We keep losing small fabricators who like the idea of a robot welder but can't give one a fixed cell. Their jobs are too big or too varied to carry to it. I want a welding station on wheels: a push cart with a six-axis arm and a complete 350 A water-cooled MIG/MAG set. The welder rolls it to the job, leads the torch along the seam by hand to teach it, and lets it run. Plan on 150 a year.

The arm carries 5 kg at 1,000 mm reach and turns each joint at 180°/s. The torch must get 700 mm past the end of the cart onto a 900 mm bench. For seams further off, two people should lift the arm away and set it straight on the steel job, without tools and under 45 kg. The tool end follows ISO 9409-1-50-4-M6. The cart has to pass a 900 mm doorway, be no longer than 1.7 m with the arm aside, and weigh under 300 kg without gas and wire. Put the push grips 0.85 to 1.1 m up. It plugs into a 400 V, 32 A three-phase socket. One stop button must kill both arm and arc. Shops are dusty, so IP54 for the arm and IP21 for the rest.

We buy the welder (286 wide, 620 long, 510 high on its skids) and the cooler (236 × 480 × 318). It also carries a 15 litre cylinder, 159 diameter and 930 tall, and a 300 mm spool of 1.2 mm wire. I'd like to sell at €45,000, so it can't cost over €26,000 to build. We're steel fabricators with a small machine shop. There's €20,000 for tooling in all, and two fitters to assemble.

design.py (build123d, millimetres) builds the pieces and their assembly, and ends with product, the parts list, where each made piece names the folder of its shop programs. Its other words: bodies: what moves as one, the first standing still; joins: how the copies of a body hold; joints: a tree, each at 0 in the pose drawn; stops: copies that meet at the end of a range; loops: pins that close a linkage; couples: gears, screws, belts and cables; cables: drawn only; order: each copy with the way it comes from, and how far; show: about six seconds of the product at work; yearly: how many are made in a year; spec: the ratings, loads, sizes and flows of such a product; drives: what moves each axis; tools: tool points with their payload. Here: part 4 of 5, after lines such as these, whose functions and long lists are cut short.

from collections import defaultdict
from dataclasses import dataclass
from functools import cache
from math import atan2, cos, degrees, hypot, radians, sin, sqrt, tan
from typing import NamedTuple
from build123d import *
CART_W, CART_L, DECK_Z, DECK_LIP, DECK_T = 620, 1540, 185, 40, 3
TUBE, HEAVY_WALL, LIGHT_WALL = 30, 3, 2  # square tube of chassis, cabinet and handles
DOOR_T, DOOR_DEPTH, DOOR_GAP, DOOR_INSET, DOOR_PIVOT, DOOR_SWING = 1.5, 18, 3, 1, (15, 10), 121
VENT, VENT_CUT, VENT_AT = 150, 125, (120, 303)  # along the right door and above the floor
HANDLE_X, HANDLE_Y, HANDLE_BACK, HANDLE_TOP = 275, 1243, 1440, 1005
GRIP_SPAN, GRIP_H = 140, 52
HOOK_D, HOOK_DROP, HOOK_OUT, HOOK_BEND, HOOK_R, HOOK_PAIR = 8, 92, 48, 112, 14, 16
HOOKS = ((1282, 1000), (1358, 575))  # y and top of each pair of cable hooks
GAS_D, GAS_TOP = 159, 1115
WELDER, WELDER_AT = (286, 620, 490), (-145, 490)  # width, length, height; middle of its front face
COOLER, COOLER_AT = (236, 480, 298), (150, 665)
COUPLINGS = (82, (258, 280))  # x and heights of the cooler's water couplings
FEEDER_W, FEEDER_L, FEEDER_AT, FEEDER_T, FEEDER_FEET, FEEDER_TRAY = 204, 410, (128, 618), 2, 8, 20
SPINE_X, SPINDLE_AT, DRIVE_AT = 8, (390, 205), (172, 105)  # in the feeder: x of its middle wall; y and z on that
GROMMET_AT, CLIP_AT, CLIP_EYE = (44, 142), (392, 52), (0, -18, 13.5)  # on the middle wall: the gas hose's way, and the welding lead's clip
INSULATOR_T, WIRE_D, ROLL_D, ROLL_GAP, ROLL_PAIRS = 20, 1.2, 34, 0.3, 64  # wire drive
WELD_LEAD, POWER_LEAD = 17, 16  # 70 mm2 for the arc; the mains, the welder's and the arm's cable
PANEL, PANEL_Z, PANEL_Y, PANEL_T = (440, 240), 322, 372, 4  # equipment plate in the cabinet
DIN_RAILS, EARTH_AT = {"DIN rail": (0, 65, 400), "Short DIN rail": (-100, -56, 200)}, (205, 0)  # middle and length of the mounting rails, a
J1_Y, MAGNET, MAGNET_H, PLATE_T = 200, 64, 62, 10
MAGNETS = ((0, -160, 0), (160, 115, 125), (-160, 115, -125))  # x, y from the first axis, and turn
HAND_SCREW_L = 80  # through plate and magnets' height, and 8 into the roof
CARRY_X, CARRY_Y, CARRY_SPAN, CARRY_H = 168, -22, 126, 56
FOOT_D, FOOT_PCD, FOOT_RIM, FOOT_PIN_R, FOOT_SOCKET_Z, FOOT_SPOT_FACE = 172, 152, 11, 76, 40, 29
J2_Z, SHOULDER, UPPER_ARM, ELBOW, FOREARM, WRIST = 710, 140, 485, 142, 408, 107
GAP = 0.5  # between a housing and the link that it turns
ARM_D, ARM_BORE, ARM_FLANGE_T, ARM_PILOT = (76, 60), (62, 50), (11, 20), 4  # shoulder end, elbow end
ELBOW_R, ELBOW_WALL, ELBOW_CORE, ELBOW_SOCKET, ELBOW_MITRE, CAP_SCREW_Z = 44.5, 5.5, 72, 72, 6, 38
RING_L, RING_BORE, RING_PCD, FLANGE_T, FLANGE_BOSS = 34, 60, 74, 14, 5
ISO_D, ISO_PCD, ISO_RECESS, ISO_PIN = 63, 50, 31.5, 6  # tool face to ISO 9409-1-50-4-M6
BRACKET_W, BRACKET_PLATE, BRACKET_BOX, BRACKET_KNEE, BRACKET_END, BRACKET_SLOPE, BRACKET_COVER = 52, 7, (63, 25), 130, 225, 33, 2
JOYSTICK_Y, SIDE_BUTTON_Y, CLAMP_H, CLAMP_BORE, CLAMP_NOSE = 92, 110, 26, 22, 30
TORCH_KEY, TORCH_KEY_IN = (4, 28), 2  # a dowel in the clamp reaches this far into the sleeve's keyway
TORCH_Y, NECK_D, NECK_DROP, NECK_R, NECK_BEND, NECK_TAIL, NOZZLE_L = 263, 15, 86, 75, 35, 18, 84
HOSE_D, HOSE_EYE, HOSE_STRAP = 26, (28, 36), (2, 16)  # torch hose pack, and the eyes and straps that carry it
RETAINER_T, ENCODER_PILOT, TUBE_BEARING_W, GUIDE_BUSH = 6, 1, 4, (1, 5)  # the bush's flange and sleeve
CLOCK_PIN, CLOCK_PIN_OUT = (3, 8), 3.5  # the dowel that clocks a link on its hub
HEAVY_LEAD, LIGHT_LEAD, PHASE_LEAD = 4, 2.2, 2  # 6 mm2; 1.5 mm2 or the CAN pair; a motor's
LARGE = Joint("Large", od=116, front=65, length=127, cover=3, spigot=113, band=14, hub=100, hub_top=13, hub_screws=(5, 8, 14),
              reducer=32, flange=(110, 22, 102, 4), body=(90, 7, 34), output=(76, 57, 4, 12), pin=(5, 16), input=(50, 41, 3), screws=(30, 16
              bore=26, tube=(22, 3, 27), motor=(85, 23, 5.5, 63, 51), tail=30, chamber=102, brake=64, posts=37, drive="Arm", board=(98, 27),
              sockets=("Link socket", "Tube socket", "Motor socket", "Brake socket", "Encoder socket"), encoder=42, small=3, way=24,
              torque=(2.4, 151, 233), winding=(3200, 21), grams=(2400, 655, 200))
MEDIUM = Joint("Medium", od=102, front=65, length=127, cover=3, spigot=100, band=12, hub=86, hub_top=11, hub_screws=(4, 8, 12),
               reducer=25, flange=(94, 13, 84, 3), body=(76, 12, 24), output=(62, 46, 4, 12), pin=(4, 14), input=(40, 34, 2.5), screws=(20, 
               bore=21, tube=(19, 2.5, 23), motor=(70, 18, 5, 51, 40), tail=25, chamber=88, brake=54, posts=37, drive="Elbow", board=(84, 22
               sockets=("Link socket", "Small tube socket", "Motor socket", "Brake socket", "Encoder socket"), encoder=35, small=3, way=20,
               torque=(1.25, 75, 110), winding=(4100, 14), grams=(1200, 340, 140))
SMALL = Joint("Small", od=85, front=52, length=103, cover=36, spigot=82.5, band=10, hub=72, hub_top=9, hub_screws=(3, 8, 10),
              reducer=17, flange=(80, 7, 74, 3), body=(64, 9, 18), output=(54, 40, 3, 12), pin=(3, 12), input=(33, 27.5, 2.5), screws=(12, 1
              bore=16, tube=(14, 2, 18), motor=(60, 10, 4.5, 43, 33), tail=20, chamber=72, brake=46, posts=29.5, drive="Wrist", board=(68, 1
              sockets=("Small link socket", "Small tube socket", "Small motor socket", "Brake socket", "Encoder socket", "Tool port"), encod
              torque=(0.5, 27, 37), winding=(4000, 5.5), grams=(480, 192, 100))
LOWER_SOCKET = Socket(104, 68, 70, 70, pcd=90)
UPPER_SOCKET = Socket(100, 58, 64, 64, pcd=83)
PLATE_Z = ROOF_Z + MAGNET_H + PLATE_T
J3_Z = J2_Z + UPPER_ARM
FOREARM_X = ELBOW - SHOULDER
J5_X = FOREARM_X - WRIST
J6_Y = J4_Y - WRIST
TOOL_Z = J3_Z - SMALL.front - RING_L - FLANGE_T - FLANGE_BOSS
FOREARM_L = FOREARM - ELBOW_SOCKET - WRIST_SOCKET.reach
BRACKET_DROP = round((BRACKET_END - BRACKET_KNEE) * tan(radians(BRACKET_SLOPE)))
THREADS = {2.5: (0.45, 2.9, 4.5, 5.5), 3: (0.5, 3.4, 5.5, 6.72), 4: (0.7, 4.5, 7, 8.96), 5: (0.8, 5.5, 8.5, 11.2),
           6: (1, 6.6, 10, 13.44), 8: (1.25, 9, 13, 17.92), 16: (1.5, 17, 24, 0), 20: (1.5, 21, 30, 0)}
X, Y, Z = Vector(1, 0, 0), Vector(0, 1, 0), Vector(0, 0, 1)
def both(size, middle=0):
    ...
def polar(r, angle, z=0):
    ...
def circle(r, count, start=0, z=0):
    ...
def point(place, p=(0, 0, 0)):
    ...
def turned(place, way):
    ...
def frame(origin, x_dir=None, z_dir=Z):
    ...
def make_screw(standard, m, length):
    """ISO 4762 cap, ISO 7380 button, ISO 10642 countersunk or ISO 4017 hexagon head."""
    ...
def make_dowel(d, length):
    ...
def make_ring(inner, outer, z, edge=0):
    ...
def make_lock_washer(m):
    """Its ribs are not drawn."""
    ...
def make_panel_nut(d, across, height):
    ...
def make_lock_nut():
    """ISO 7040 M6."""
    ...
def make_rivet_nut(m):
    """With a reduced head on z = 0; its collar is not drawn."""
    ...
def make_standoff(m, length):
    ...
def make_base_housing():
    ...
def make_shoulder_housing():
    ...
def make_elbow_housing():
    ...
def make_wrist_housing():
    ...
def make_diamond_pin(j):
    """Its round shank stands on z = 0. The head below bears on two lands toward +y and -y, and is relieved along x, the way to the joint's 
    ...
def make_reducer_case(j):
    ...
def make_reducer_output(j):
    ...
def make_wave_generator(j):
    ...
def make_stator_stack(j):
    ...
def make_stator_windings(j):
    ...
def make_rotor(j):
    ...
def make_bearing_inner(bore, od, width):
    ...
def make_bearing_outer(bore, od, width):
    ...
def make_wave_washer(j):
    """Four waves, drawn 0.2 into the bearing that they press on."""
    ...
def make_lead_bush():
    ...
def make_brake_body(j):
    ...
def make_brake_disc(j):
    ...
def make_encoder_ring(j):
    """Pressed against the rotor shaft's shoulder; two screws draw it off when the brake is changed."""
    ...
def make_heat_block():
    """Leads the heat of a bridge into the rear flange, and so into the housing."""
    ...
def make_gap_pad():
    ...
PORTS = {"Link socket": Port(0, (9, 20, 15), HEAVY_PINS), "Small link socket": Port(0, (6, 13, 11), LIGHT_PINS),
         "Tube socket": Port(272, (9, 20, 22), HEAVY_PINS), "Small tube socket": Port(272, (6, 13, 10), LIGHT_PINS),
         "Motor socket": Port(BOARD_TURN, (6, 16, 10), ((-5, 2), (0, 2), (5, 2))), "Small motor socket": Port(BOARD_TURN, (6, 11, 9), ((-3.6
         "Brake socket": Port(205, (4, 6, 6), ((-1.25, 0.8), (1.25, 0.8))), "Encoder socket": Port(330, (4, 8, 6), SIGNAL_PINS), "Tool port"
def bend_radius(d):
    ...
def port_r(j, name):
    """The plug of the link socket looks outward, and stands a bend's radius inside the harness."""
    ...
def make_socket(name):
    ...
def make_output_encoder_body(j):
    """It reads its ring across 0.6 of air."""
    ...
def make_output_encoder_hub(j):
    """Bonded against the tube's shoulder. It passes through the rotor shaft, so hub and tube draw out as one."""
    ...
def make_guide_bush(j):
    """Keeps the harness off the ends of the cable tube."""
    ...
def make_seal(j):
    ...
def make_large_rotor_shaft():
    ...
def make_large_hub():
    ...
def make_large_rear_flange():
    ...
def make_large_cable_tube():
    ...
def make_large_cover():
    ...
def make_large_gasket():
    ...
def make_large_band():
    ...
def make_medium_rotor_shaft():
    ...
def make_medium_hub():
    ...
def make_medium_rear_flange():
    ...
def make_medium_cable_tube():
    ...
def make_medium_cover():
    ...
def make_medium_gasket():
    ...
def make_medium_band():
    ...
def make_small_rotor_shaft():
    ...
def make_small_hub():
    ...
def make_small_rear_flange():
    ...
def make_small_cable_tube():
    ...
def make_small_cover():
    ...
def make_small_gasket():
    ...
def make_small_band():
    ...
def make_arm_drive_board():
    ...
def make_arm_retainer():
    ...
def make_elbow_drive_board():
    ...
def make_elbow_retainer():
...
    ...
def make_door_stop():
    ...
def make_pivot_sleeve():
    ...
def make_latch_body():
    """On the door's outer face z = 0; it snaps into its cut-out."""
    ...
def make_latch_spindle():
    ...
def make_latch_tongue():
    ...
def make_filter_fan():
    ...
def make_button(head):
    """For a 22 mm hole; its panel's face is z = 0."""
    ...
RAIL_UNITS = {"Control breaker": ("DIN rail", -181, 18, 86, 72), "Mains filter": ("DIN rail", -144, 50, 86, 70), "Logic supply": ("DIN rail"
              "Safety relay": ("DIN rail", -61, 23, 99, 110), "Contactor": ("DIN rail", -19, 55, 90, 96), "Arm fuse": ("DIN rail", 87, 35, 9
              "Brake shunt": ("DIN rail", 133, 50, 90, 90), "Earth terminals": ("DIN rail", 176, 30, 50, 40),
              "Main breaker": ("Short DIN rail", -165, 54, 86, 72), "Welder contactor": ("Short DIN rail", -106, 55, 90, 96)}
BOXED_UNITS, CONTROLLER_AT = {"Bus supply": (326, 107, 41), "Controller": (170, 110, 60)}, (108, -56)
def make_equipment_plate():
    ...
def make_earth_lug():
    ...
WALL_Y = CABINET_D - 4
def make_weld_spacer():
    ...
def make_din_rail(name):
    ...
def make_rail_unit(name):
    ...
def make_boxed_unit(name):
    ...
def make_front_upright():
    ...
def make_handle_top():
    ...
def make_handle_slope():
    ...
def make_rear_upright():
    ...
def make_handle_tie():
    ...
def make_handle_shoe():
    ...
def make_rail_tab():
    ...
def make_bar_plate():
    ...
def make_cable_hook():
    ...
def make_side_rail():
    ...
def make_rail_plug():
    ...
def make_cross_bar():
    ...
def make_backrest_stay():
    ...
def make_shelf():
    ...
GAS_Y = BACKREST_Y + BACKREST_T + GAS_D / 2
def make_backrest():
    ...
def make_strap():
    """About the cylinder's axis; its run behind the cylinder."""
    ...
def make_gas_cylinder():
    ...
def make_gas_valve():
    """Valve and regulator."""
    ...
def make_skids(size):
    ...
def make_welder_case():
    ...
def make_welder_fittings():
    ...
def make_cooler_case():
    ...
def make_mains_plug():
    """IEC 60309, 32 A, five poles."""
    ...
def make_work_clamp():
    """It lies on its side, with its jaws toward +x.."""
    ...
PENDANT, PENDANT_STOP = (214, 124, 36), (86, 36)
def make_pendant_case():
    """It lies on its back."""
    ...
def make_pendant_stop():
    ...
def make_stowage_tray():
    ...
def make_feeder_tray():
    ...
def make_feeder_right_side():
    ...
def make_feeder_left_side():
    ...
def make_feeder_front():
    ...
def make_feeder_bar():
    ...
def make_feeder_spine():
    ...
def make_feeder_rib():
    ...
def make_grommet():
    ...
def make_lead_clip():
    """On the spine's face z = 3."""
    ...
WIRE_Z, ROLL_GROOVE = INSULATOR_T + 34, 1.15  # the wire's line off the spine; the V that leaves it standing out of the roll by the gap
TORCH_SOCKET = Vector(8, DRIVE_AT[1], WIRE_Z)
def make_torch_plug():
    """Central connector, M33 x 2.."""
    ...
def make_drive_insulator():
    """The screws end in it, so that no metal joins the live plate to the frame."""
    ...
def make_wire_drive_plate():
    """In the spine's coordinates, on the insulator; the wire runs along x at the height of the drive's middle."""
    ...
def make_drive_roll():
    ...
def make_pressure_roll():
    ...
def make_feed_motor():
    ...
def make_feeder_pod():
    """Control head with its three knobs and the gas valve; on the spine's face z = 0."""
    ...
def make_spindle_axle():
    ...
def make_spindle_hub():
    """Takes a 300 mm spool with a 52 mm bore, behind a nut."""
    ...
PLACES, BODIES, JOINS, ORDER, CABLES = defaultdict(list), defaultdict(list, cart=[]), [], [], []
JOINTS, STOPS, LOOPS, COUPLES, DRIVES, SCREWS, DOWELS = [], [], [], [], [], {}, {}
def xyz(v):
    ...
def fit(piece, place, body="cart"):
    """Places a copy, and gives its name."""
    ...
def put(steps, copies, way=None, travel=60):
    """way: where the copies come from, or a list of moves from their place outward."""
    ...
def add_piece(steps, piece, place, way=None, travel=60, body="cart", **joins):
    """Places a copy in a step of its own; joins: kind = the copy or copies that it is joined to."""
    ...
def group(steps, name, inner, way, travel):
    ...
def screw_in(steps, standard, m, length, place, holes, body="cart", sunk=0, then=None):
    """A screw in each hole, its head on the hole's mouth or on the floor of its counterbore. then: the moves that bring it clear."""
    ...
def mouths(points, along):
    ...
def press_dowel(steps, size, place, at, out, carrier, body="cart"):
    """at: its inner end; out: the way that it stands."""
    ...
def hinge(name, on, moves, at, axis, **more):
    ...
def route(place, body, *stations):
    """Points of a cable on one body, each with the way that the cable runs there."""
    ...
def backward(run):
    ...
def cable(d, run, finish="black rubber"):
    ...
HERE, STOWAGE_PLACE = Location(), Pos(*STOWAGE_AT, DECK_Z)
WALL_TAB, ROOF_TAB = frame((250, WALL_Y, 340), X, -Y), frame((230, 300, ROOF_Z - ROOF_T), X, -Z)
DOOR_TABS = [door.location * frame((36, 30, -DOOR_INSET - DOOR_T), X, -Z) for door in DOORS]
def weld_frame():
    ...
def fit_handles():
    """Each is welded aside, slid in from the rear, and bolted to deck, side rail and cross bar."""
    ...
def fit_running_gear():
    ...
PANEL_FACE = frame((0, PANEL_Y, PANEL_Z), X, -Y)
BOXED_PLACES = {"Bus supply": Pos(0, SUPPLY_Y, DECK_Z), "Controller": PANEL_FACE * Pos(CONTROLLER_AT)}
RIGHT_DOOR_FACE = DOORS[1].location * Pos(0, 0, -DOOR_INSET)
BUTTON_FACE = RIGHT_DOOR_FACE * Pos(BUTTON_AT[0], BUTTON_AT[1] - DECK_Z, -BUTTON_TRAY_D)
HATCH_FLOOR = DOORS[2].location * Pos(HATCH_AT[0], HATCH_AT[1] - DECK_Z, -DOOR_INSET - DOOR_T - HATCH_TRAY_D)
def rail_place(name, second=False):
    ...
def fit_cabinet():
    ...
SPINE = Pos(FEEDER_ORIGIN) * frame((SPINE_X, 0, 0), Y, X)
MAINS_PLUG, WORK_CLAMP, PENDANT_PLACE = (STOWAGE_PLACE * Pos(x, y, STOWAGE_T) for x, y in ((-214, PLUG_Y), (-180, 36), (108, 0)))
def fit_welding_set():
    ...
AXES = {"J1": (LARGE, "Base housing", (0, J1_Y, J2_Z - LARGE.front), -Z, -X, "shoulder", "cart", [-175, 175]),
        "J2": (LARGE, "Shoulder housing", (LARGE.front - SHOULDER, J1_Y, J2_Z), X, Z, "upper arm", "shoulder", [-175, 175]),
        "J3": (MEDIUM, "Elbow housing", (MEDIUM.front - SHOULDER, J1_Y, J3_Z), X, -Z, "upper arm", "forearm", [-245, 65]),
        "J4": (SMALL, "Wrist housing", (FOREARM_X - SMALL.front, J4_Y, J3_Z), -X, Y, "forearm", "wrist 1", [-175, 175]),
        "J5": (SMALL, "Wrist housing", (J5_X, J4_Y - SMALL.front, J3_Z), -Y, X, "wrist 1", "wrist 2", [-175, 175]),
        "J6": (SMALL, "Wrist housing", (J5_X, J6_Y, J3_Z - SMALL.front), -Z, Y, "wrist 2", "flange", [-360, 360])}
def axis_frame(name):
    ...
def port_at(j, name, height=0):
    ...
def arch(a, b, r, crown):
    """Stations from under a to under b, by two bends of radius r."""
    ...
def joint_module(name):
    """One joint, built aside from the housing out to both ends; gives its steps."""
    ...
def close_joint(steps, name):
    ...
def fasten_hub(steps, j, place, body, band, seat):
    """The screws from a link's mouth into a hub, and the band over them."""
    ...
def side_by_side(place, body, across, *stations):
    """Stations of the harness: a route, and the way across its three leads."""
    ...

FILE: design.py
def harness(d, run):
    """Plus, CAN pair and minus lie loose beside each other, so that they wind round each other where a joint turns."""
    pitch, sides = (d + LIGHT_LEAD) / 2 + 0.1, [run[0][3]]
    for *_, across in run[1:]:
        sides.append(across if across.dot(sides[-1]) > -0.01 else -across)
    for k, size, colour in ((-1, d, "red"), (0, LIGHT_LEAD, "grey"), (1, d, "blue")):
        cable(size, [[body, xyz(Vector(p) + side * k * pitch), way] for (body, p, way, _), side in zip(run, sides)], colour + " plastic")


def out_of_tube(j, port):
    """Stations from the cable tube's tail to a plug: straight to an angled one, or by a slack arch to an upright one."""
    (across, _, height), way, mouth_z = PORTS[port].size, polar(1, PORTS[port].angle), j.tube_end - GUIDE_BUSH[0]
    if port == "Tube socket":
        r, start = bend_radius(HEAVY_LEAD), Z * (mouth_z - 3) - way * 3
        return [(start + Z * r, -Z), (start + way * r, way), (way * (port_r(j, port) - across / 2) + Z * start.Z, way)]
    plug, crown = port_at(j, port, height), 9 - j.length - j.cover
    return [*arch(Z * mouth_z, plug, min(port_r(j, port) / 2 - 0.5, mouth_z - crown), crown), (plug, Z)]


def through_tube(name):
    """The harness from a joint's hub, through its cable tube, to the socket on its board."""
    j, *_, fixed, _, _ = AXES[name]
    return side_by_side(axis_frame(name), fixed, polar(1, PORTS[j.sockets[1]].angle + 90), *out_of_tube(j, j.sockets[1]))


def through_spigot(name):
    """The harness from a joint's board, round its rim, past the rear flange and out along the spigot."""
    j, *_, fixed, _, _ = AXES[name]
    x, r, z = j.run, bend_radius(j.lead), port_at(j, j.sockets[0], PORTS[j.sockets[0]].size[2] - 3.5).Z
    return side_by_side(axis_frame(name), fixed, Y, ((x - r, 0, z), X), ((x, 0, z + r), Z), ((x, 0, -j.front - r), Z), ((x + r, 0, -j.front), X))


TOOL = Pos(J5_X, J6_Y, TOOL_Z)
FOREARM_PLACE = frame((FOREARM_X, J1_Y - ELBOW_SOCKET, J3_Z), Z, -Y)
ELBOW_PLACE = Pos(FOREARM_X, J1_Y, J3_Z)
# Holders of the hose pack: diameter, place, body and seat
HOLDERS = {"Wrist hose holder": (SMALL.od - 0.5, Vector(J5_X, J6_Y, J3_Z - SMALL.front + SMALL.length + 14), "wrist 2", "Small cover-3"),
           "Arm hose holder": (UPPER_SOCKET.d + 1, Vector(-SHOULDER, J1_Y, J3_Z - UPPER_SOCKET.reach - ARM_FLANGE_T[1] / 2), "upper arm", "Arm band-1")}


def fit_tool(steps):
    """Ring and flange get their pins on the bench, so that no press works through J6's bearing."""
    place, ring_steps, flange_steps = axis_frame("J6"), [], []
    collar = add_piece(ring_steps, "Tool ring", place, body="flange")
    add_piece(ring_steps, "Small diamond pin", place * frame((RING_PCD / 2, 0, RING_L), X, -Z), turned(place, Z), SMALL.pin[1], "flange", press=collar)
    group(steps, "pinned ring", ring_steps, -Z, 30)
    fasten_hub(steps, SMALL, place, "flange", "Small band", collar)
    for name, h in zip(("Tool socket", "Drag button"), ring_fittings()):
        add_piece(steps, name, place * frame(h.at + h.along * h.bore[1], z_dir=-h.along), turned(place, -h.along), 20, "flange")
    face = place * Pos(0, 0, RING_L) * Rot(0, 0, 180)
    flange_copy = add_piece(flange_steps, "Tool flange", face, body="flange")
    press_dowel(flange_steps, (ISO_PIN, 10), TOOL, (0, -ISO_PCD / 2, 6), -Z, flange_copy, "flange")
    group(steps, "pinned flange", flange_steps, -Z, 20)
    screw_in(steps, "ISO4762", 4, 16, face, tool_flange_holes()[:6], "flange")
    inner = []
    bracket = add_piece(inner, "Teaching bracket", TOOL, body="flange")
    add_piece(inner, "Lead bush", TOOL * Pos(TOOL_LEAD - Z * 5), Z, 10, "flange", press=bracket)
    add_piece(inner, "Key interface", TOOL * SLOPE.location, -X, body="flange", glue=bracket)
    put(inner, [fit(name, TOOL * Pos(0, -JOYSTICK_Y), "flange") for name in ("Joystick base", "Joystick boot")], Z, 30)
    add_piece(inner, "Button nut", TOOL * Pos(0, -JOYSTICK_Y, -7), [-Z * 14.5, -X * 50], body="flange")
    add_piece(inner, "Enabling button", TOOL * frame(side_button().at, z_dir=X), X, 15, "flange")
    add_piece(inner, "Display", TOOL * SLOPE.location, SLOPE.z_dir, 10, "flange", glue=bracket)
    keys = put(inner, [fit("Keypad", TOOL * SLOPE.location, "flange"), fit("Arc key", TOOL * SLOPE.location * Pos(0, -101), "flange")], SLOPE.z_dir, 10)
    JOINS.append([keys[0], bracket, "glue"])
    side = TOOL * BRACKET_SIDE.location * Pos(0, 0, -BRACKET_COVER)
    add_piece(inner, "Bracket cover", side, -X, 20, "flange")
    screw_in(inner, "ISO7380", 3, 8, side, mouths(COVER_SCREWS, Z), "flange")
    torch = TOOL * Pos(0, -TORCH_Y, -BRACKET_DROP)
    keyed = []
    clamp = add_piece(keyed, "Torch clamp", torch, body="flange")
    press_dowel(keyed, TORCH_KEY, torch, (0, CLAMP_BORE / 2 - TORCH_KEY_IN, -CLAMP_H / 2), Y, clamp, "flange")
    group(inner, "keyed clamp", keyed, -Y, 60)
    screw_in(inner, "ISO4762", 4, 20, torch, clamp_holes()[:2], "flange")
    group(steps, "teaching handle", inner, -Z, 30)
    screw_in(steps, "ISO10642", 6, 16, TOOL, bracket_holes()[:4], "flange", sunk=0.1)
    parts = put(steps, [fit("Torch sleeve", torch, "flange"), fit("Torch handle", torch, "flange"), fit("Torch tail", torch * Pos(0, -6), "flange")], Z, 40)
    put(steps, [fit("Torch neck", torch, "flange"), *(fit(name, torch * NOZZLE.location, "flange") for name in ("Contact tip", "Nozzle insulator", "Gas nozzle"))], -Z, 60)
    JOINS.append([parts[0], clamp, "clamp"])
    screw_in(steps, "ISO4762", 4, 25, torch, clamp_holes()[2:4], "flange")
    add_piece(steps, "Clamp lever", torch * frame(CLAMP_LEVER, -Y, -X), -X, 40, "flange")


def fit_arm():
    steps, top, foot = [], Pos(0, J1_Y, PLATE_Z), Pos(0, J1_Y, PLATE_Z)
    holes, plate_place = base_plate_sheet().holes, top * Pos(0, 0, -PLATE_T)
    plate = add_piece(steps, "Base plate", plate_place)
    for k, m in enumerate(MAGNETS, 1):
        place = plate_place * magnet_place(*m)
        magnet, switch = put(steps, [fit("Magnet body", place), fit("Magnet switch", place, f"magnet switch {k}")], -Z)
        JOINS.append([magnet, "Roof-1", "magnet"])
        add_piece(steps, "Magnet lever", place * frame(lever_thread()[0].at, X, -Y), turned(place, -Y), 20, f"magnet switch {k}")
        hinge(f"magnet switch {k}", "cart", f"magnet switch {k}", place.position, Z, holds_by=[magnet, switch])
    screw_in(steps, "ISO10642", 8, 20, plate_place, holes[:6], sunk=0.05)
    put(steps, [fit("Carrying handle", top * Location((x, CARRY_Y, 0), (0, 0, 90))) for x in both(2 * CARRY_X)], Z)
    screw_in(steps, "ISO4762", 6, 20, plate_place, mouths(carry_spots(0), Z))
    for p in circle(FOOT_PIN_R, 2, 0, -6):
        press_dowel(steps, (FOOT_PIN, 10), top, p, Z, plate)
    add_piece(steps, "Foot", foot, Z)
    screw_in(steps, "ISO4762", 8, 20, foot, foot_holes()[:4])
    add_piece(steps, "Harness socket", foot * frame(foot_socket().at, X, Y), Y, 20)
    for name, mouth_body, band, seat in (("J1", "cart", "Foot band", "Foot-1"), ("J2", "shoulder", "Shoulder band", "Base housing-1")):
        group(steps, name, joint_module(name), -AXES[name][3], 40)
        fasten_hub(steps, LARGE, axis_frame(name), mouth_body, band, seat)
    arm = Pos(-SHOULDER, J1_Y, J2_Z + LOWER_SOCKET.reach)
    inner = []
    link = add_piece(inner, "Upper arm", arm, body="upper arm")
    for h in upper_arm_holes()[16:]:
        press_dowel(inner, (h.d, 10), arm, h.at + h.along * (h.depth - 0.5), -h.along, link, "upper arm")
    group(steps, "upper arm", inner, Z, 20)
    outward = lambda h: [Vector(h.at.X, h.at.Y) * 0.5]
    screw_in(steps, "ISO10642", 5, 20, arm, upper_arm_holes()[:8], "upper arm", sunk=0.05, then=outward)
    group(steps, "J3", joint_module("J3"), Z, 20)
    screw_in(steps, "ISO10642", 5, 30, arm, upper_arm_holes()[8:16], "upper arm", sunk=0.05, then=outward)
    add_piece(steps, "Arm band", arm, body="upper arm", press=link)
    steps[-1]["in_place"] = "opened"
    inner = []
    elbow = add_piece(inner, "Elbow", ELBOW_PLACE, body="forearm")
    forearm = add_piece(inner, "Forearm", FOREARM_PLACE, -Y, 40, "forearm", glue=elbow)
    press_dowel(inner, CLOCK_PIN, ELBOW_PLACE, forearm_dowel().at + Z * (CLOCK_PIN[1] + 0.3), -Z, elbow, "forearm")
    press_dowel(inner, CLOCK_PIN, FOREARM_PLACE, (SMALL.clock_r, 0, FOREARM_L + SMALL.hub_top - GAP + CLOCK_PIN_OUT - CLOCK_PIN[1]), Z, forearm, "forearm")
    screw_in(inner, "ISO10642", 3, 10, ELBOW_PLACE, forearm_pins(), "forearm", sunk=0.35)
    group(steps, "forearm", inner, X, 30)
    fasten_hub(steps, MEDIUM, axis_frame("J3"), "forearm", "Medium band", elbow)
    group(steps, "J4", joint_module("J4"), -Y, 30)
    fasten_hub(steps, SMALL, FOREARM_PLACE * Pos(0, 0, FOREARM_L - GAP) * Rot(0, 0, 90), "forearm", "Small band", "Wrist housing-1")
    for before, name, seat in (("J4", "J5", "Wrist housing-2"), ("J5", "J6", "Wrist housing-3")):
        group(steps, name, joint_module(name), AXES[before][3], 30)
        fasten_hub(steps, SMALL, axis_frame(before), AXES[before][6], "Small band", seat)
    for name in AXES:
        close_joint(steps, name)
    add_piece(steps, "Cap gasket", ELBOW_PLACE * MITRE.location, MITRE.z_dir, body="forearm")
    add_piece(steps, "Elbow cap", ELBOW_PLACE, MITRE.z_dir, body="forearm")
    screw_in(steps, "ISO4762", 3, 10, ELBOW_PLACE, cap_holes(), "forearm")
    fit_tool(steps)
    for name, (d, at, body, seat) in HOLDERS.items():
        add_piece(steps, name, Pos(at), body=body, tie=seat)
        steps[-1]["in_place"] = "wound"
    group(ORDER, "arm", steps, Z, 120)
    for p in hand_screw_spots(0):
        add_piece(ORDER, "Hand screw", top * Pos(p), Z, HAND_SCREW_L + 10)


def wire_arm():
    socket, r = Vector(0, J1_Y, PLATE_Z) + foot_socket().at, bend_radius(HEAVY_LEAD)
    harness(HEAVY_LEAD, side_by_side(HERE, "cart", X, (socket - Y * 8, -Y), ((0, J1_Y + r, socket.Z), -Y), ((0, J1_Y, socket.Z + r), Z)) + through_tube("J1"))
    harness(HEAVY_LEAD, through_spigot("J1") + through_tube("J2"))
    harness(HEAVY_LEAD, through_spigot("J2") + backward(through_spigot("J3")))
    harness(LIGHT_LEAD, backward(through_tube("J3")) + side_by_side(ELBOW_PLACE, "forearm", Z, ((-26, 0, 0), X), ((0, -26, 0), -Y)) + backward(through_spigot("J4")))
    for before, name in (("J4", "J5"), ("J5", "J6")):
        harness(LIGHT_LEAD, backward(through_tube(before)) + backward(through_spigot(name)))
    cable(3, backward(route(axis_frame("J6"), "wrist 2", *out_of_tube(SMALL, "Tool port")))
          + route(axis_frame("J6"), "flange", ((0, 0, 10), Z), ((-10, 0, 20), -X), ((-27.5, 0, 20), -X)), "grey plastic")
    for z, colour in zip(both(2, 20), ("red", "black")):
        cable(1.2, route(axis_frame("J6"), "flange", ((0, 27.5, z), -Y), ((-27.5, 2.5, z), -X)), colour + " plastic")
    for y in SLOPE_LEADS:
        cable(2, route(TOOL * SLOPE.location, "flange", ((0, y, 0), -Z), ((0, y, -9), -Z)))
    interface = [SLOPE.from_local_coords((x, -18, -12)) for x in (0, 8, 13)]
    cable(2, route(TOOL, "flange", ((0, -JOYSTICK_Y - 10.9, -12), -Y), ((0, -126, -13), -Y), (interface[0], -SLOPE.y_dir)))
    for up, colour in ((Z * 0.7, "red"), (-Z * 0.7, "black")):
        cable(1.2, route(TOOL, "flange", (side_button().at - X * 5 + up, -X), (Vector(16, -SIDE_BUTTON_Y - 5, -11) + up, -Y), (Vector(13, -128, -11) + up, -Y), (interface[2] + up, -SLOPE.y_dir)), colour + " plastic")
    level = FLANGE_T + FLANGE_BOSS + RING_L - 20
    cable(2.5, route(TOOL, "flange", ((0, -48.5, level), -Y), (TOOL_LEAD + Z * 10, -Z), (TOOL_LEAD - Z * 6, -Z), ((18, -86, -17), -Y), ((8, -124, -15), -Y),
                     (interface[1], -SLOPE.y_dir)))


def terminal(name, dx=0, upper=True, second=False):
    """A terminal on the front of a unit in the cabinet."""
    if name in BOXED_UNITS:
        _, h, d = BOXED_UNITS[name]
        return point(BOXED_PLACES[name], (dx, h / 2 - 18, d + 8))
    h, d = RAIL_UNITS[name][3:]
    return point(rail_place(name, second), (dx, (h / 2 - 6) * (1 if upper else -1), d - 14))


def wire_cabinet():
    front = PANEL_Y - 135

    def loop(d, a, b, finish="black rubber"):
        """Out of one terminal, past the fronts of the units, and into the other."""
        level, way = min(a.Y, b.Y, PANEL_Y - 82), Vector(b.X - a.X, 0, b.Z - a.Z)
        r = min(way.length / 2, 60)
        start, end = (Vector(p.X, level, p.Z) for p in (a, b))
        crown = [start - Y * r + way.normalized() * r, end - Y * r - way.normalized() * r][:1 + (way.length > 2 * r + 5)]
        cable(d, route(HERE, "cart", (a, -Y), *[(start, -Y)] * (a.Y > level + 3), *((p, way) for p in crown), *[(end, Y)] * (b.Y > level + 3), (b, Y)), finish)

    def from_supply(d, dx, b, finish="black rubber"):
        cable(d, route(HERE, "cart", (terminal("Bus supply", dx), Z), ((b.X, front, b.Z), Y), (b, Y)), finish)

    def to_gland(a, gland, ahead):
        x, z, _ = GLANDS[gland]
        return route(HERE, "cart", (a, -Y), (((a.X + x) / 2, ahead, (a.Z + z) / 2), (x - a.X, 0, z - a.Z)), ((x, a.Y, z), Y), ((x, WALL_Y + 24, z), Y))

    def by_hinge(k, d=0):
        """Past a door's pivots, where its swing asks no length of a lead."""
        return route(DOORS[k].location, "cart", ((30, 110 + d, -42), (-0.4, 0.6, -1)))

    # Mains
    loop(9, terminal("Main breaker", -8, False), terminal("Welder contactor", 0, False))
    loop(9, terminal("Welder contactor", -8), terminal("Welder contactor", 0, True, True))
    loop(6, terminal("Main breaker", 16, False), terminal("Control breaker", 0, False))
    loop(6, terminal("Control breaker"), terminal("Mains filter", 0, False))
    loop(4, terminal("Mains filter", 12), terminal("Logic supply"))
    from_supply(6, -130, terminal("Mains filter", -12))
    # 48 V
    from_supply(6, 110, terminal("Arm fuse", 0, False), "red plastic")
    from_supply(6, 60, terminal("Contactor", 6, False), "blue plastic")
    loop(6, terminal("Arm fuse"), terminal("Contactor", 6), "red plastic")
    for upper, colour in ((True, "red plastic"), (False, "blue plastic")):
        loop(6, terminal("Contactor", -8, upper), terminal("Contactor", -8, upper, True), colour)
        loop(6, terminal("Contactor", 6, upper, True), terminal("Brake shunt", -16, upper), colour)
    loop(4, terminal("Contactor", 20, False, True), terminal("Brake shunt", 0, False))  # break contacts to the resistor
    loop(3, terminal("Controller", 10), terminal("Brake shunt", 16, False), "grey plastic")  # the CAN pair joins the arm's cable here
    # 24 V and the stop circuit
    loop(3, terminal("Logic supply", 8, False), terminal("Safety relay", -8, False))
    loop(4, terminal("Logic supply", -10, False), terminal("Controller", -20))
    for k in (0, 1):  # coil and mirror contact of each contactor
        loop(3, terminal("Safety relay", 3 + 5 * k), terminal("Contactor", -21, True, k), "yellow plastic")
        loop(3, terminal("Safety relay", 5 * k - 4, False), terminal("Welder contactor", 20, True, k), "yellow plastic")
    loop(4, terminal("Safety relay", 9, False), terminal("Controller", -60), "yellow plastic")  # the relay's state, and the arc command to its contact
    # Earth
    loop(4, terminal("Main breaker", 18), terminal("Earth terminals"), "green plastic")  # the mains lead's earth core
    from_supply(3, -140, terminal("Earth terminals", -10), "green plastic")
    cable(3, route(HERE, "cart", (terminal("Earth terminals", 0, False), -Y)) + route(PANEL_FACE * Pos(EARTH_AT), "cart", ((-12, 36, 44), X - Y), ((0, 30, 14), -Z), ((0, 16, 2.4), -Y)), "green plastic")
    earth = route(HERE, "cart", (terminal("Earth terminals", 8, False) - Y * 70, Y), (terminal("Earth terminals", 8, False), Y))
    for tab in (WALL_TAB, ROOF_TAB):
        cable(3, route(tab, "cart", (Z * 12, Z)) + route(HERE, "cart", ((215, 250, 370), -X)) + earth, "green plastic")
    for k, body in enumerate(("front door", "right door", "left door")):
        cable(3, route(DOOR_TABS[k], body, (Z * 12, Z)) + by_hinge(k, -60)
              + route(HERE, "cart", ((0.72 * PIVOTS[k].X, 100 + 0.15 * PIVOTS[k].Y, DECK_Z + 95), (-PIVOTS[k].X, 200 - PIVOTS[k].Y, 0)), ((160, 200 + 8 * k, 300), (0.5, 0.3, 1))) + earth, "green plastic")
    # Through the rear wall. The mains lead and the pendant's are 5 m long
    side, plug = -(CART_W + WELDER[0]) / 4 + WELDER_AT[0] / 2, point(MAINS_PLUG, Z * 35)  # between the welder and the deck's edge
    cable(POWER_LEAD, to_gland(terminal("Main breaker", 0), "mains", front + 20)
          + route(HERE, "cart", ((side - 3, 505, 234), (-0.2, 1, -0.25)), ((side, 640, DECK_Z + 8), Y), ((side, 1020, DECK_Z + 8), Y), ((side, plug.Y - 62, plug.Z - 4), Y), (plug - X * 18, X), (plug, X)))
    welder = Vector(*WELDER_AT, DECK_Z)
    cable(POWER_LEAD, to_gland(terminal("Welder contactor", 0, False, True), "welder", front - 45) + route(HERE, "cart", ((-246, 470, 372), Z), (welder + Vector(-20, -12, 328), (0.1, 0, 1))))
    socket = Vector(0, J1_Y + 36, PLATE_Z) + foot_socket().at
    cable(POWER_LEAD, to_gland(terminal("Brake shunt", 0), "arm", front - 90)
          + route(HERE, "cart", ((-246, 470, 482), Z), ((-175, 440, 575), (1, -0.3, 0.5)), ((-66, 408, socket.Z), (1, -0.25, 0)), (socket + Y * 45, -Y), (socket, -Y)))
    cable(8, to_gland(terminal("Safety relay", -8), "signal", front - 40) + route(HERE, "cart", ((-215, 446, 380), (1, 0, 0.3)), ((-125, 452, 500), Z), (welder + Vector(22, -3, 398), (0, 1, 1))))
    # Doors
    for dx, end in ((-3, terminal("Safety relay", -3)), (3, terminal("Controller", 30))):  # the pendant's stop and enabling switch; its data
        cable(4, route(HATCH_FLOOR, "left door", ((PENDANT_AT[0] + dx, PENDANT_AT[1], -9), -Z)) + route(HERE, "cart", ((-190, 225 - 3 * dx, 380), (1, -0.6, 0)), ((end.X, front, end.Z), Y), (end, Y)))
    grip = point(PENDANT_PLACE, (-PENDANT[0] / 2 - 12, -40, PENDANT[2] / 2))
    cable(8, route(HATCH_FLOOR, "left door", ((*PENDANT_AT, DOOR_T + 15), Z), ((PENDANT_AT[0] - 6, PENDANT_AT[1] - 40, 52), -Y))
          + route(HERE, "cart", ((-326, 400, 280), (0.1, 1, -0.5)), ((side, 640, DECK_Z + 20), Y), ((side, 980, DECK_Z + 20), Y), ((side, 1095, DECK_Z + 54), (0, 1, 0.3)), ((-258, 1136, DECK_Z + 66), X),
                  ((-90, 1150, DECK_Z + 86), (1, 0.4, 0)), (grip + Vector(-26, 0, 26), -Z), (grip, X)))
    for x, end in zip(BUTTONS, (terminal("Safety relay", 0), terminal("Safety relay", 5, False), terminal("Controller", 65))):
        cable(3, route(BUTTON_FACE, "right door", ((x, 0, -40), -Z), ((x - 50, -10, -62), -X)) + by_hinge(1, 115 + x / 12)
              + route(HERE, "cart", ((end.X + 20, front - 30, end.Z + 10), (-0.5, 1, 0)), (end, Y)))
    for d, colour in zip(both(5), ("red", "blue")):
        cable(2, route(RIGHT_DOOR_FACE, "right door", ((VENT_AT[0] + d, VENT_AT[1] - DECK_Z, -45), -Z), ((VENT_AT[0] - 45, VENT_AT[1] - DECK_Z - 20 + d, -62), -X))
              + by_hinge(1, d) + route(HERE, "cart", ((-90 + d, front - 20, 348), (-0.3, 1, 0)), (terminal("Logic supply", d, False), Y)), colour + " plastic")


def wire_welding_set():
    """Welding current, wire, gas and cooling water, from welder, cylinder and cooler to the torch and back.."""
    rear = Vector(WELDER_AT[0], WELDER_AT[1] + WELDER[1], DECK_Z)
    plate, pod = point(SPINE, (DRIVE_AT[0] + 70, DRIVE_AT[1] - 40, INSULATOR_T + 13)), point(SPINE, (120, 214, -30))
    clip = point(SPINE * Pos(CLIP_AT), CLIP_EYE)
    cable(WELD_LEAD, route(HERE, "cart", (rear + Vector(75, 20, 330), Y), ((-62, 1195, 580), (0.2, 0, 1)), ((15, 1178, clip.Z), (1, -0.3, 0)), (clip + Y * 50, -Y), (clip - Y * 10, -Y), (plate, -Y)))
    cable(5, route(HERE, "cart", (rear + Vector(80, -2, 440), Y), ((-40, 1150, 690), (0.4, 0, 1)), ((70, 1040, 800), (0.3, -1, 0.3)), ((pod.X, 860, pod.Z), -Y), (pod, -Y)))
    cable(4, route(SPINE, "cart", ((110, 185, -70), (0.3, -1, 0)), ((DRIVE_AT[0] - 20, DRIVE_AT[1] + 42, -42), (0.4, -1, 0))), "red plastic")
    cable(6, route(HERE, "cart", ((0, GAS_Y + 56, GAS_TOP + 9), Y), ((0, GAS_Y + 92, 1040), -Z), ((20, GAS_Y + 94, 760), (0.3, 0, -1)), ((84, GAS_Y + 36, 660), (0.4, -1, -0.2)),
                   ((92, GAS_Y - 6, 645), -Y), ((84, 1300, 648), (-0.1, -1, 0.2)), ((76, 1274, 700), Z), ((60, 1236, 770), (0, -1, 0.5)), ((pod.X - 30, 900, pod.Z), -Y), (pod - X * 30, -Y)), "blue rubber")
    cable(6, route(HERE, "cart", (rear + Vector(110, -6, 310), Y), ((20, 1185, 480), X), ((70, COOLER_AT[1] + COOLER[1], 460), -Y)))
    cable(6, route(SPINE, "cart", ((GROMMET_AT[0], 166, -32), -Y), ((*GROMMET_AT, -2), Z), ((*GROMMET_AT, WIRE_Z - 18), Z), (TORCH_SOCKET + Vector(32, 20, 0), -Y)), "blue rubber")
    # The hose pack holds a water-cooled welding lead, wire liner, gas hose and two water hoses. It slides in both eyes, and its spare metre is not drawn
    wrist, arm = (at - X * eye_reach(d) for d, at, *_ in HOLDERS.values())
    tail, sleeve = point(TOOL, (0, -TORCH_Y - 6, 200 - BRACKET_DROP)), Vector(10, 440, 700)
    cable(HOSE_D, route(HERE, "flange", (tail, Z), (tail + Vector(-14, 85, 88), (-0.25, 1, 0))) + route(HERE, "wrist 2", (wrist, Y))
          + route(HERE, "forearm", ((arm.X + 10, -60, arm.Z + 20), (-0.1, 1, -0.25))) + route(HERE, "upper arm", (arm, Y), (arm + Vector(0, 78, -85), -Z), (arm + Vector(4, 80, -260), -Z))
          + route(HERE, "cart", ((-125, 402, 728), (0.8, 0.5, -0.35)), (sleeve, (1, 0.1, 0)), (point(SPINE, TORCH_SOCKET - X * 60), Y)))
    for k, z in enumerate(COUPLINGS[1]):
        coupling = Vector(COOLER_AT[0] + COUPLINGS[0], COOLER_AT[1] - 14, DECK_Z + z)
        cable(8, route(HERE, "cart", (coupling, -Y), ((40, 462 - 10 * k, coupling.Z + 20), (-1, -0.2, 0.2)), ((-24, 440 - 10 * k, 560), Z), (sleeve + Vector(-26, -3 - 3 * k, -8), (0.5, 0, 1))))
    # The work lead hangs in two turns on the lower left hooks
    y, z, r = HOOKS[1][0], HOOKS[1][1] - HOOK_DROP - HOOK_R + HOOK_D / 2 + WELD_LEAD / 2, 120
    coil = [((-HANDLE_X - TUBE / 2 - 19 - 4.4 * (k - 1), y - r * cos(radians(90 * k)), z - r + r * sin(radians(90 * k)) + 2 * k), (0, sin(radians(90 * k)), cos(radians(90 * k)))) for k in range(1, 7)]
    cable(WELD_LEAD, route(HERE, "cart", (rear + Vector(-75, 20, 330), Y), ((-312, 1235, 505), (-0.55, 1, -0.1)), *coil,
                           ((-330, 1385, 262), (0.2, -1, -0.1)), ((-262, 1300, 280), (1, -0.6, 0.1)), (point(WORK_CLAMP, (14, 21, 28)), (0.5, -0.1, -1))))


weld_frame()
fit_handles()
fit_running_gear()
fit_cabinet()
fit_welding_set()
fit_arm()
wire_arm()
wire_cabinet()
wire_welding_set()


def copies(name, piece):
    return [place * piece for place in PLACES[name]]


def screws(name):
    return copies(name, make_screw(*SCREWS[name]))


def dowels(name):
    return copies(name, make_dowel(*DOWELS[name]))


if __name__ == "__main__":
    assembly = Compound(children=[
        *copies("Deck", make_deck()),  # Deck
        *copies("Long tube", make_long_tube()),  # Long tube
        *copies("Cross tube", make_cross_tube()),  # Cross tube
        *copies("Castor pad", make_castor_pad()),  # Castor pad
        *copies("Post", make_post()),  # Post
        *copies("Post plug", make_post_plug()),  # Post plug
        *copies("Front rail", make_front_rail()),  # Front rail
        *copies("Door stop", make_door_stop()),  # Door stop
        *copies("Side top rail", make_side_top_rail()),  # Side top rail
        *copies("Rear rail", make_rear_rail()),  # Rear rail
        *copies("Rear wall", make_rear_wall()),  # Rear wall
        *copies("Earth tab", make_earth_tab()),  # Earth tab
        *copies("Weld spacer", make_weld_spacer()),  # Weld spacer
        *copies("Handle shoe", make_handle_shoe()),  # Handle shoe
        *copies("Front upright", make_front_upright()),  # Front upright
        *copies("Rear upright", make_rear_upright()),  # Rear upright
        *copies("Handle tie", make_handle_tie()),  # Handle tie
        *copies("Handle top", make_handle_top()),  # Handle top
        *copies("Handle slope", make_handle_slope()),  # Handle slope
        *copies("Cable hook", make_cable_hook()),  # Cable hook
        *copies("Side rail", make_side_rail()),  # Side rail
        *copies("Cross bar", make_cross_bar()),  # Cross bar
        *copies("Backrest stay", make_backrest_stay()),  # Backrest stay
        *copies("Backrest", make_backrest()),  # Backrest
        *copies("Bar plate", make_bar_plate()),  # Bar plate
        *copies("Rail tab", make_rail_tab()),  # Rail tab
        *copies("Stowage tray", make_stowage_tray()),  # Stowage tray
        *screws("Button screw M6x45"),  # Button screw M6x45
        *copies("Castor plate", make_castor_plate()),  # Castor plate
        *copies("Castor fork", make_castor_fork()),  # Castor fork
        *copies("Castor wheel", make_castor_wheel()),  # Castor wheel
        *screws("Cap screw M8x12"),  # Cap screw M8x12
        *copies("Lock washer M8", make_lock_washer(8)),  # Lock washer M8
        *copies("Floor lock body", make_lock_body()),  # Floor lock body
        *copies("Floor lock pedal", make_lock_pedal()),  # Floor lock pedal
        *copies("Floor lock stem", make_lock_stem()),  # Floor lock stem
        *copies("Floor lock foot", make_lock_foot()),  # Floor lock foot
        *copies("Rivet nut M5", make_rivet_nut(5)),  # Rivet nut M5
        *copies("Rivet nut M6", make_rivet_nut(6)),  # Rivet nut M6
        *copies("Gland M25", make_gland(25, POWER_LEAD)),  # Gland M25
        *copies("Gland nut M25", make_panel_nut(25, 30, 5)),  # Gland nut M25
        *copies("Gland M16", make_gland(16, 8)),  # Gland M16
        *copies("Gland nut M16", make_panel_nut(16, 21, 5)),  # Gland nut M16
        *copies("Equipment plate", make_equipment_plate()),  # Equipment plate
        *copies("DIN rail", make_din_rail("DIN rail")),  # DIN rail
        *copies("Short DIN rail", make_din_rail("Short DIN rail")),  # Short DIN rail
        *screws("Button screw M4x6"),  # Button screw M4x6
        *copies("Lock washer M4", make_lock_washer(4)),  # Lock washer M4
        *copies("Main breaker", make_rail_unit("Main breaker")),  # Main breaker
        *copies("Control breaker", make_rail_unit("Control breaker")),  # Control breaker
        *copies("Mains filter", make_rail_unit("Mains filter")),  # Mains filter
        *copies("Contactor", make_rail_unit("Contactor")),  # Contactor
        *copies("Welder contactor", make_rail_unit("Welder contactor")),  # Welder contactor
        *copies("Safety relay", make_rail_unit("Safety relay")),  # Safety relay
        *copies("Logic supply", make_rail_unit("Logic supply")),  # Logic supply
        *copies("Arm fuse", make_rail_unit("Arm fuse")),  # Arm fuse
        *copies("Brake shunt", make_rail_unit("Brake shunt")),  # Brake shunt
        *copies("Earth terminals", make_rail_unit("Earth terminals")),  # Earth terminals
        *copies("Bus supply", make_boxed_unit("Bus supply")),  # Bus supply
        *copies("Controller", make_boxed_unit("Controller")),  # Controller
        *copies("Earth lug", make_earth_lug()),  # Earth lug
        *copies("Toothed washer", make_ring(4.3, 8, (0, 0.5))),  # Toothed washer
        *screws("Button screw M6x12"),  # Button screw M6x12
        *copies("Front door", make_front_door()),  # Front door
        *copies("Latch body", make_latch_body()),  # Latch body
        *copies("Latch spindle", make_latch_spindle()),  # Latch spindle
        *copies("Door washer", make_ring(8.4, 14, (0, DOOR_GAP))),  # Door washer
        *copies("Pivot sleeve", make_pivot_sleeve()),  # Pivot sleeve
        *screws("Button screw M5x20"),  # Button screw M5x20
        *copies("Latch tongue", make_latch_tongue()),  # Latch tongue
        *copies("Right door", make_right_door()),  # Right door
        *copies("Button tray", make_button_tray()),  # Button tray

        *copies("Start button", make_button(9)),  # Start button
        *copies("Button nut", make_panel_nut(22, 27, 3)),  # Button nut
        *copies("Stop button", make_button(12)),  # Stop button
        *copies("Alarm lamp", make_button(14)),  # Alarm lamp
        *copies("Filter fan", make_filter_fan()),  # Filter fan
        *copies("Left door", make_left_door()),  # Left door
        *copies("Hatch tray", make_hatch_tray()),  # Hatch tray
        *copies("Pendant socket", make_pendant_socket()),  # Pendant socket
        *copies("Roof", make_roof()),  # Roof
        *dowels("Dowel 8x16"),  # Dowel 8x16
        *screws("Countersunk screw M8x25"),  # Countersunk screw M8x25
        *copies("Rail plug", make_rail_plug()),  # Rail plug
        *copies("Push grip", make_grip(GRIP_SPAN, GRIP_H)),  # Push grip
        *screws("Button screw M6x14"),  # Button screw M6x14
        *copies("Welder case", make_welder_case()),  # Welder case
        *copies("Welder fittings", make_welder_fittings()),  # Welder fittings
        *copies("Welder skids", make_skids(WELDER)),  # Welder skids
        *screws("Hexagon screw M8x16"),  # Hexagon screw M8x16
        *copies("Cooler case", make_cooler_case()),  # Cooler case
        *copies("Cooler skids", make_skids(COOLER)),  # Cooler skids
        *copies("Shelf", make_shelf()),  # Shelf
        *screws("Hexagon screw M6x20"),  # Hexagon screw M6x20
        *copies("Feeder tray", make_feeder_tray()),  # Feeder tray
        *copies("Feeder right side", make_feeder_right_side()),  # Feeder right side
        *copies("Feeder left side", make_feeder_left_side()),  # Feeder left side
        *copies("Feeder front", make_feeder_front()),  # Feeder front
        *copies("Feeder spine", make_feeder_spine()),  # Feeder spine
        *copies("Feeder rib", make_feeder_rib()),  # Feeder rib
        *copies("Feeder bar", make_feeder_bar()),  # Feeder bar
        *copies("Feeder foot", make_ring(6.6, 24, (0, FEEDER_FEET), 1)),  # Feeder foot
        *screws("Button screw M6x20"),  # Button screw M6x20
        *copies("Lock nut M6", make_lock_nut()),  # Lock nut M6
        *copies("Grommet", make_grommet()),  # Grommet
        *copies("Lead clip", make_lead_clip()),  # Lead clip
        *copies("Feeder pod", make_feeder_pod()),  # Feeder pod
        *screws("Cap screw M5x10"),  # Cap screw M5x10
        *copies("Wire drive plate", make_wire_drive_plate()),  # Wire drive plate
        *copies("Drive insulator", make_drive_insulator()),  # Drive insulator
        *copies("Pressure roll", make_pressure_roll()),  # Pressure roll
        *copies("Drive roll", make_drive_roll()),  # Drive roll
        *copies("Feed motor", make_feed_motor()),  # Feed motor
        *screws("Cap screw M5x14"),  # Cap screw M5x14
        *copies("Torch plug", make_torch_plug()),  # Torch plug
        *copies("Spindle axle", make_spindle_axle()),  # Spindle axle
        *copies("Spindle hub", make_spindle_hub()),  # Spindle hub
        *screws("Cap screw M8x16"),  # Cap screw M8x16
        *copies("Strap", make_strap()),  # Strap
        *copies("Gas cylinder", make_gas_cylinder()),  # Gas cylinder
        *copies("Gas valve", make_gas_valve()),  # Gas valve
        *copies("Mains plug", make_mains_plug()),  # Mains plug
        *copies("Work clamp", make_work_clamp()),  # Work clamp
        *copies("Pendant case", make_pendant_case()),  # Pendant case
        *copies("Pendant stop", make_pendant_stop()),  # Pendant stop
        *copies("Base plate", make_base_plate()),  # Base plate
        *copies("Magnet body", make_magnet_body()),  # Magnet body
        *copies("Magnet switch", make_magnet_switch()),  # Magnet switch
        *copies("Magnet lever", make_magnet_lever()),  # Magnet lever
        *screws("Countersunk screw M8x20"),  # Countersunk screw M8x20
        *copies("Carrying handle", make_grip(CARRY_SPAN, CARRY_H)),  # Carrying handle
        *screws("Cap screw M6x20"),  # Cap screw M6x20
        *dowels("Dowel 6x10"),  # Dowel 6x10
        *copies("Foot", make_foot()),  # Foot
        *screws("Cap screw M8x20"),  # Cap screw M8x20
        *copies("Harness socket", make_harness_socket()),  # Harness socket
        *copies("Base housing", make_base_housing()),  # Base housing
        *copies("Large stator stack", make_stator_stack(LARGE)),  # Large stator stack
        *copies("Large stator windings", make_stator_windings(LARGE)),  # Large stator windings
        *copies("Large reducer case", make_reducer_case(LARGE)),  # Large reducer case
        *copies("Large reducer output", make_reducer_output(LARGE)),  # Large reducer output
        *copies("Large wave generator", make_wave_generator(LARGE)),  # Large wave generator
        *copies("Large diamond pin", make_diamond_pin(LARGE)),  # Large diamond pin
        *copies("Large rotor shaft", make_large_rotor_shaft()),  # Large rotor shaft
        *screws("Cap screw M3x30"),  # Cap screw M3x30
        *copies("Large rotor", make_rotor(LARGE)),  # Large rotor
        *copies("Large bearing inner ring", make_bearing_inner(*LARGE.bearing)),  # Large bearing inner ring
        *copies("Large bearing outer ring", make_bearing_outer(*LARGE.bearing)),  # Large bearing outer ring
        *screws("Cap screw M4x16"),  # Cap screw M4x16
        *screws("Cap screw M4x30"),  # Cap screw M4x30
        *copies("Large seal", make_seal(LARGE)),  # Large seal
        *copies("Large hub", make_large_hub()),  # Large hub
        *copies("Large cable tube", make_large_cable_tube()),  # Large cable tube
        *copies("Large guide bush", make_guide_bush(LARGE)),  # Large guide bush
        *dowels("Dowel 3x8"),  # Dowel 3x8
        *copies("Large wave washer", make_wave_washer(LARGE)),  # Large wave washer
        *copies("Large rear flange", make_large_rear_flange()),  # Large rear flange
        *copies("Lead bush", make_lead_bush()),  # Lead bush
        *screws("Cap screw M3x10"),  # Cap screw M3x10
        *copies("Large brake body", make_brake_body(LARGE)),  # Large brake body
        *copies("Large brake disc", make_brake_disc(LARGE)),  # Large brake disc
        *screws("Cap screw M2.5x16"),  # Cap screw M2.5x16
        *copies("Large encoder ring", make_encoder_ring(LARGE)),  # Large encoder ring
        *copies("Heat block", make_heat_block()),  # Heat block
        *copies("Gap pad", make_gap_pad()),  # Gap pad
        *copies("Standoff M3x18", make_standoff(3, 18)),  # Standoff M3x18
        *copies("Arm drive board", make_arm_drive_board()),  # Arm drive board
        *copies("Link socket", make_socket("Link socket")),  # Link socket
        *copies("Motor socket", make_socket("Motor socket")),  # Motor socket
        *copies("Brake socket", make_socket("Brake socket")),  # Brake socket
        *copies("Tube socket", make_socket("Tube socket")),  # Tube socket
        *copies("Encoder socket", make_socket("Encoder socket")),  # Encoder socket
        *copies("Standoff M3x10", make_standoff(3, 10)),  # Standoff M3x10
        *copies("Large output encoder body", make_output_encoder_body(LARGE)),  # Large output encoder body
        *copies("Large output encoder hub", make_output_encoder_hub(LARGE)),  # Large output encoder hub
        *copies("Large tube bearing inner ring", make_bearing_inner(*LARGE.tube_bearing)),  # Large tube bearing inner ring
        *copies("Large tube bearing outer ring", make_bearing_outer(*LARGE.tube_bearing)),  # Large tube bearing outer ring
        *copies("Arm retainer", make_arm_retainer()),  # Arm retainer
        *screws("Cap screw M2.5x8"),  # Cap screw M2.5x8
        *screws("Countersunk screw M5x14"),  # Countersunk screw M5x14
        *copies("Foot band", make_large_band()),  # Foot band
        *copies("Shoulder housing", make_shoulder_housing()),  # Shoulder housing
        *copies("Shoulder band", make_large_band()),  # Shoulder band
        *copies("Upper arm", make_upper_arm()),  # Upper arm
        *screws("Countersunk screw M5x20"),  # Countersunk screw M5x20
        *copies("Elbow housing", make_elbow_housing()),  # Elbow housing
        *copies("Medium stator stack", make_stator_stack(MEDIUM)),  # Medium stator stack
        *copies("Medium stator windings", make_stator_windings(MEDIUM)),  # Medium stator windings
        *copies("Medium reducer case", make_reducer_case(MEDIUM)),  # Medium reducer case
        *copies("Medium reducer output", make_reducer_output(MEDIUM)),  # Medium reducer output
        *copies("Medium wave generator", make_wave_generator(MEDIUM)),  # Medium wave generator
        *copies("Medium diamond pin", make_diamond_pin(MEDIUM)),  # Medium diamond pin
        *copies("Medium rotor shaft", make_medium_rotor_shaft()),  # Medium rotor shaft
        *screws("Cap screw M2.5x25"),  # Cap screw M2.5x25
        *copies("Medium rotor", make_rotor(MEDIUM)),  # Medium rotor
        *copies("Medium bearing inner ring", make_bearing_inner(*MEDIUM.bearing)),  # Medium bearing inner ring
        *copies("Medium bearing outer ring", make_bearing_outer(*MEDIUM.bearing)),  # Medium bearing outer ring
        *screws("Cap screw M3x20"),  # Cap screw M3x20
        *screws("Cap screw M4x12"),  # Cap screw M4x12
        *copies("Medium seal", make_seal(MEDIUM)),  # Medium seal
        *copies("Medium hub", make_medium_hub()),  # Medium hub
        *copies("Medium cable tube", make_medium_cable_tube()),  # Medium cable tube
        *copies("Medium guide bush", make_guide_bush(MEDIUM)),  # Medium guide bush
        *copies("Medium wave washer", make_wave_washer(MEDIUM)),  # Medium wave washer
        *copies("Medium rear flange", make_medium_rear_flange()),  # Medium rear flange
        *copies("Medium brake body", make_brake_body(MEDIUM)),  # Medium brake body
        *copies("Medium brake disc", make_brake_disc(MEDIUM)),  # Medium brake disc
        *copies("Medium encoder ring", make_encoder_ring(MEDIUM)),  # Medium encoder ring
        *copies("Elbow drive board", make_elbow_drive_board()),  # Elbow drive board
        *copies("Small tube socket", make_socket("Small tube socket")),  # Small tube socket
        *copies("Medium output encoder body", make_output_encoder_body(MEDIUM)),  # Medium output encoder body
        *copies("Medium output encoder hub", make_output_encoder_hub(MEDIUM)),  # Medium output encoder hub
        *copies("Medium tube bearing inner ring", make_bearing_inner(*MEDIUM.tube_bearing)),  # Medium tube bearing inner ring
        *copies("Medium tube bearing outer ring", make_bearing_outer(*MEDIUM.tube_bearing)),  # Medium tube bearing outer ring
        *copies("Elbow retainer", make_elbow_retainer()),  # Elbow retainer
        *screws("Countersunk screw M5x30"),  # Countersunk screw M5x30
        *copies("Arm band", make_arm_band()),  # Arm band
        *copies("Elbow", make_elbow()),  # Elbow
        *copies("Forearm", make_forearm()),  # Forearm
        *screws("Countersunk screw M3x10"),  # Countersunk screw M3x10
        *screws("Countersunk screw M4x12"),  # Countersunk screw M4x12
        *copies("Medium band", make_medium_band()),  # Medium band
        *copies("Wrist housing", make_wrist_housing()),  # Wrist housing
        *copies("Small stator stack", make_stator_stack(SMALL)),  # Small stator stack
        *copies("Small stator windings", make_stator_windings(SMALL)),  # Small stator windings
        *copies("Small reducer case", make_reducer_case(SMALL)),  # Small reducer case
        *copies("Small reducer output", make_reducer_output(SMALL)),  # Small reducer output
        *copies("Small wave generator", make_wave_generator(SMALL)),  # Small wave generator
        *copies("Small diamond pin", make_diamond_pin(SMALL)),  # Small diamond pin
        *copies("Small rotor shaft", make_small_rotor_shaft()),  # Small rotor shaft
        *screws("Cap screw M2.5x18"),  # Cap screw M2.5x18
        *copies("Small rotor", make_rotor(SMALL)),  # Small rotor
        *copies("Small bearing inner ring", make_bearing_inner(*SMALL.bearing)),  # Small bearing inner ring
        *copies("Small bearing outer ring", make_bearing_outer(*SMALL.bearing)),  # Small bearing outer ring
        *screws("Cap screw M3x12"),  # Cap screw M3x12
        *copies("Small seal", make_seal(SMALL)),  # Small seal
        *copies("Small hub", make_small_hub()),  # Small hub
        *copies("Small cable tube", make_small_cable_tube()),  # Small cable tube
        *copies("Small guide bush", make_guide_bush(SMALL)),  # Small guide bush
        *copies("Small wave washer", make_wave_washer(SMALL)),  # Small wave washer
        *copies("Small rear flange", make_small_rear_flange()),  # Small rear flange
        *screws("Cap screw M2.5x12"),  # Cap screw M2.5x12
        *screws("Cap screw M2.5x10"),  # Cap screw M2.5x10
        *copies("Small brake body", make_brake_body(SMALL)),  # Small brake body
        *copies("Small brake disc", make_brake_disc(SMALL)),  # Small brake disc
        *copies("Small encoder ring", make_encoder_ring(SMALL)),  # Small encoder ring
        *copies("Standoff M2.5x18", make_standoff(2.5, 18)),  # Standoff M2.5x18
        *copies("Wrist drive board", make_wrist_drive_board()),  # Wrist drive board
        *copies("Small link socket", make_socket("Small link socket")),  # Small link socket
        *copies("Small motor socket", make_socket("Small motor socket")),  # Small motor socket
        *copies("Tool port", make_socket("Tool port")),  # Tool port
        *copies("Standoff M2.5x10", make_standoff(2.5, 10)),  # Standoff M2.5x10
        *copies("Small output encoder body", make_output_encoder_body(SMALL)),  # Small output encoder body
        *copies("Small output encoder hub", make_output_encoder_hub(SMALL)),  # Small output encoder hub
        *copies("Small tube bearing inner ring", make_bearing_inner(*SMALL.tube_bearing)),  # Small tube bearing inner ring
        *copies("Small tube bearing outer ring", make_bearing_outer(*SMALL.tube_bearing)),  # Small tube bearing outer ring
        *copies("Wrist retainer", make_wrist_retainer()),  # Wrist retainer
        *copies("Small band", make_small_band()),  # Small band
        *copies("Large gasket", make_large_gasket()),  # Large gasket
        *copies("Large cover", make_large_cover()),  # Large cover
        *screws("Countersunk screw M3x8"),  # Countersunk screw M3x8
        *copies("Medium gasket", make_medium_gasket()),  # Medium gasket
        *copies("Medium cover", make_medium_cover()),  # Medium cover
        *copies("Small gasket", make_small_gasket()),  # Small gasket
        *copies("Small cover", make_small_cover()),  # Small cover
        *screws("Cap screw M2.5x35"),  # Cap screw M2.5x35
        *copies("Cap gasket", make_cap_gasket()),  # Cap gasket
        *copies("Elbow cap", make_elbow_cap()),  # Elbow cap
        *copies("Tool ring", make_tool_ring()),  # Tool ring
        *copies("Tool socket", make_ring_fitting(8)),  # Tool socket
        *copies("Drag button", make_ring_fitting(4.5)),  # Drag button
        *copies("Tool flange", make_tool_flange()),  # Tool flange
        *copies("Teaching bracket", make_teaching_bracket()),  # Teaching bracket
        *copies("Key interface", make_key_interface()),  # Key interface
        *copies("Joystick base", make_joystick_base()),  # Joystick base
        *copies("Joystick boot", make_joystick_boot()),  # Joystick boot
        *copies("Enabling button", make_side_button()),  # Enabling button
        *copies("Display", make_display()),  # Display
        *copies("Keypad", make_keypad()),  # Keypad
        *copies("Arc key", make_arc_key()),  # Arc key
        *copies("Bracket cover", make_bracket_cover()),  # Bracket cover
        *screws("Button screw M3x8"),  # Button screw M3x8
        *copies("Torch clamp", make_torch_clamp()),  # Torch clamp
        *dowels("Dowel 4x28"),  # Dowel 4x28
        *screws("Cap screw M4x20"),  # Cap screw M4x20
        *screws("Countersunk screw M6x16"),  # Countersunk screw M6x16
        *copies("Torch sleeve", make_torch_sleeve()),  # Torch sleeve
        *copies("Torch handle", make_torch_handle()),  # Torch handle
        *copies("Torch tail", make_torch_tail()),  # Torch tail
        *copies("Torch neck", make_torch_neck()),  # Torch neck
        *copies("Contact tip", make_contact_tip()),  # Contact tip
        *copies("Nozzle insulator", make_nozzle_insulator()),  # Nozzle insulator
        *copies("Gas nozzle", make_gas_nozzle()),  # Gas nozzle
        *screws("Cap screw M4x25"),  # Cap screw M4x25
        *copies("Clamp lever", make_clamp_lever()),  # Clamp lever
        *copies("Wrist hose holder", make_hose_holder(SMALL.od)),  # Wrist hose holder
        *copies("Arm hose holder", make_hose_holder(UPPER_SOCKET.d + 1)),  # Arm hose holder
        *copies("Hand screw", make_hand_screw()),  # Hand screw
    ])

RED, BLACK, ORANGE = "#e01b22 paint", "black paint", "#f0681c paint"
STEEL, SHEET_STEEL, ALUMINIUM, CAST_ALUMINIUM = "mild steel S235", "steel DC01", "aluminium 6061-T6", "aluminium A356"


def made(names, material, finish, folder=None):
    return {name: {"folder": folder or name.lower().replace(" ", "_"), "material": material, "finish": finish} for name in names.split(", ")}


def threads(holes):
    return [{"male": False, "d": h.thread, "pitch": THREADS[h.thread][0], "from": xyz(h.at), "to": xyz(h.at + h.along * h.thread_depth)} for h in holes]


def thread(outside, d, pitch, start, end):
    return [{"male": outside, "d": d, "pitch": pitch, "from": [0, 0, start], "to": [0, 0, end]}]


def male(d, start, end):
    return thread(True, d, THREADS[d][0], start, end)


def bought(sold_as, *parts):
    """The pieces of one bought unit, each as (name, material, finish, grams) and its threads, if any."""
    return {name: {"bought": sold_as, "material": material, "finish": finish, "grams": round(grams, 1), **({"threads": more[0]} if more else {})} for name, material, finish, grams, *more in parts}


def bearing_pieces(name, bore, od, width):
    grams = 0.0045 * (od**2 - bore**2) * width
    return bought(f"thin section bearing {bore} x {od} x {width}, radial", (f"{name} inner ring", "bearing steel", "bright steel", 0.42 * grams), (f"{name} outer ring", "bearing steel", "bright steel", 0.58 * grams))
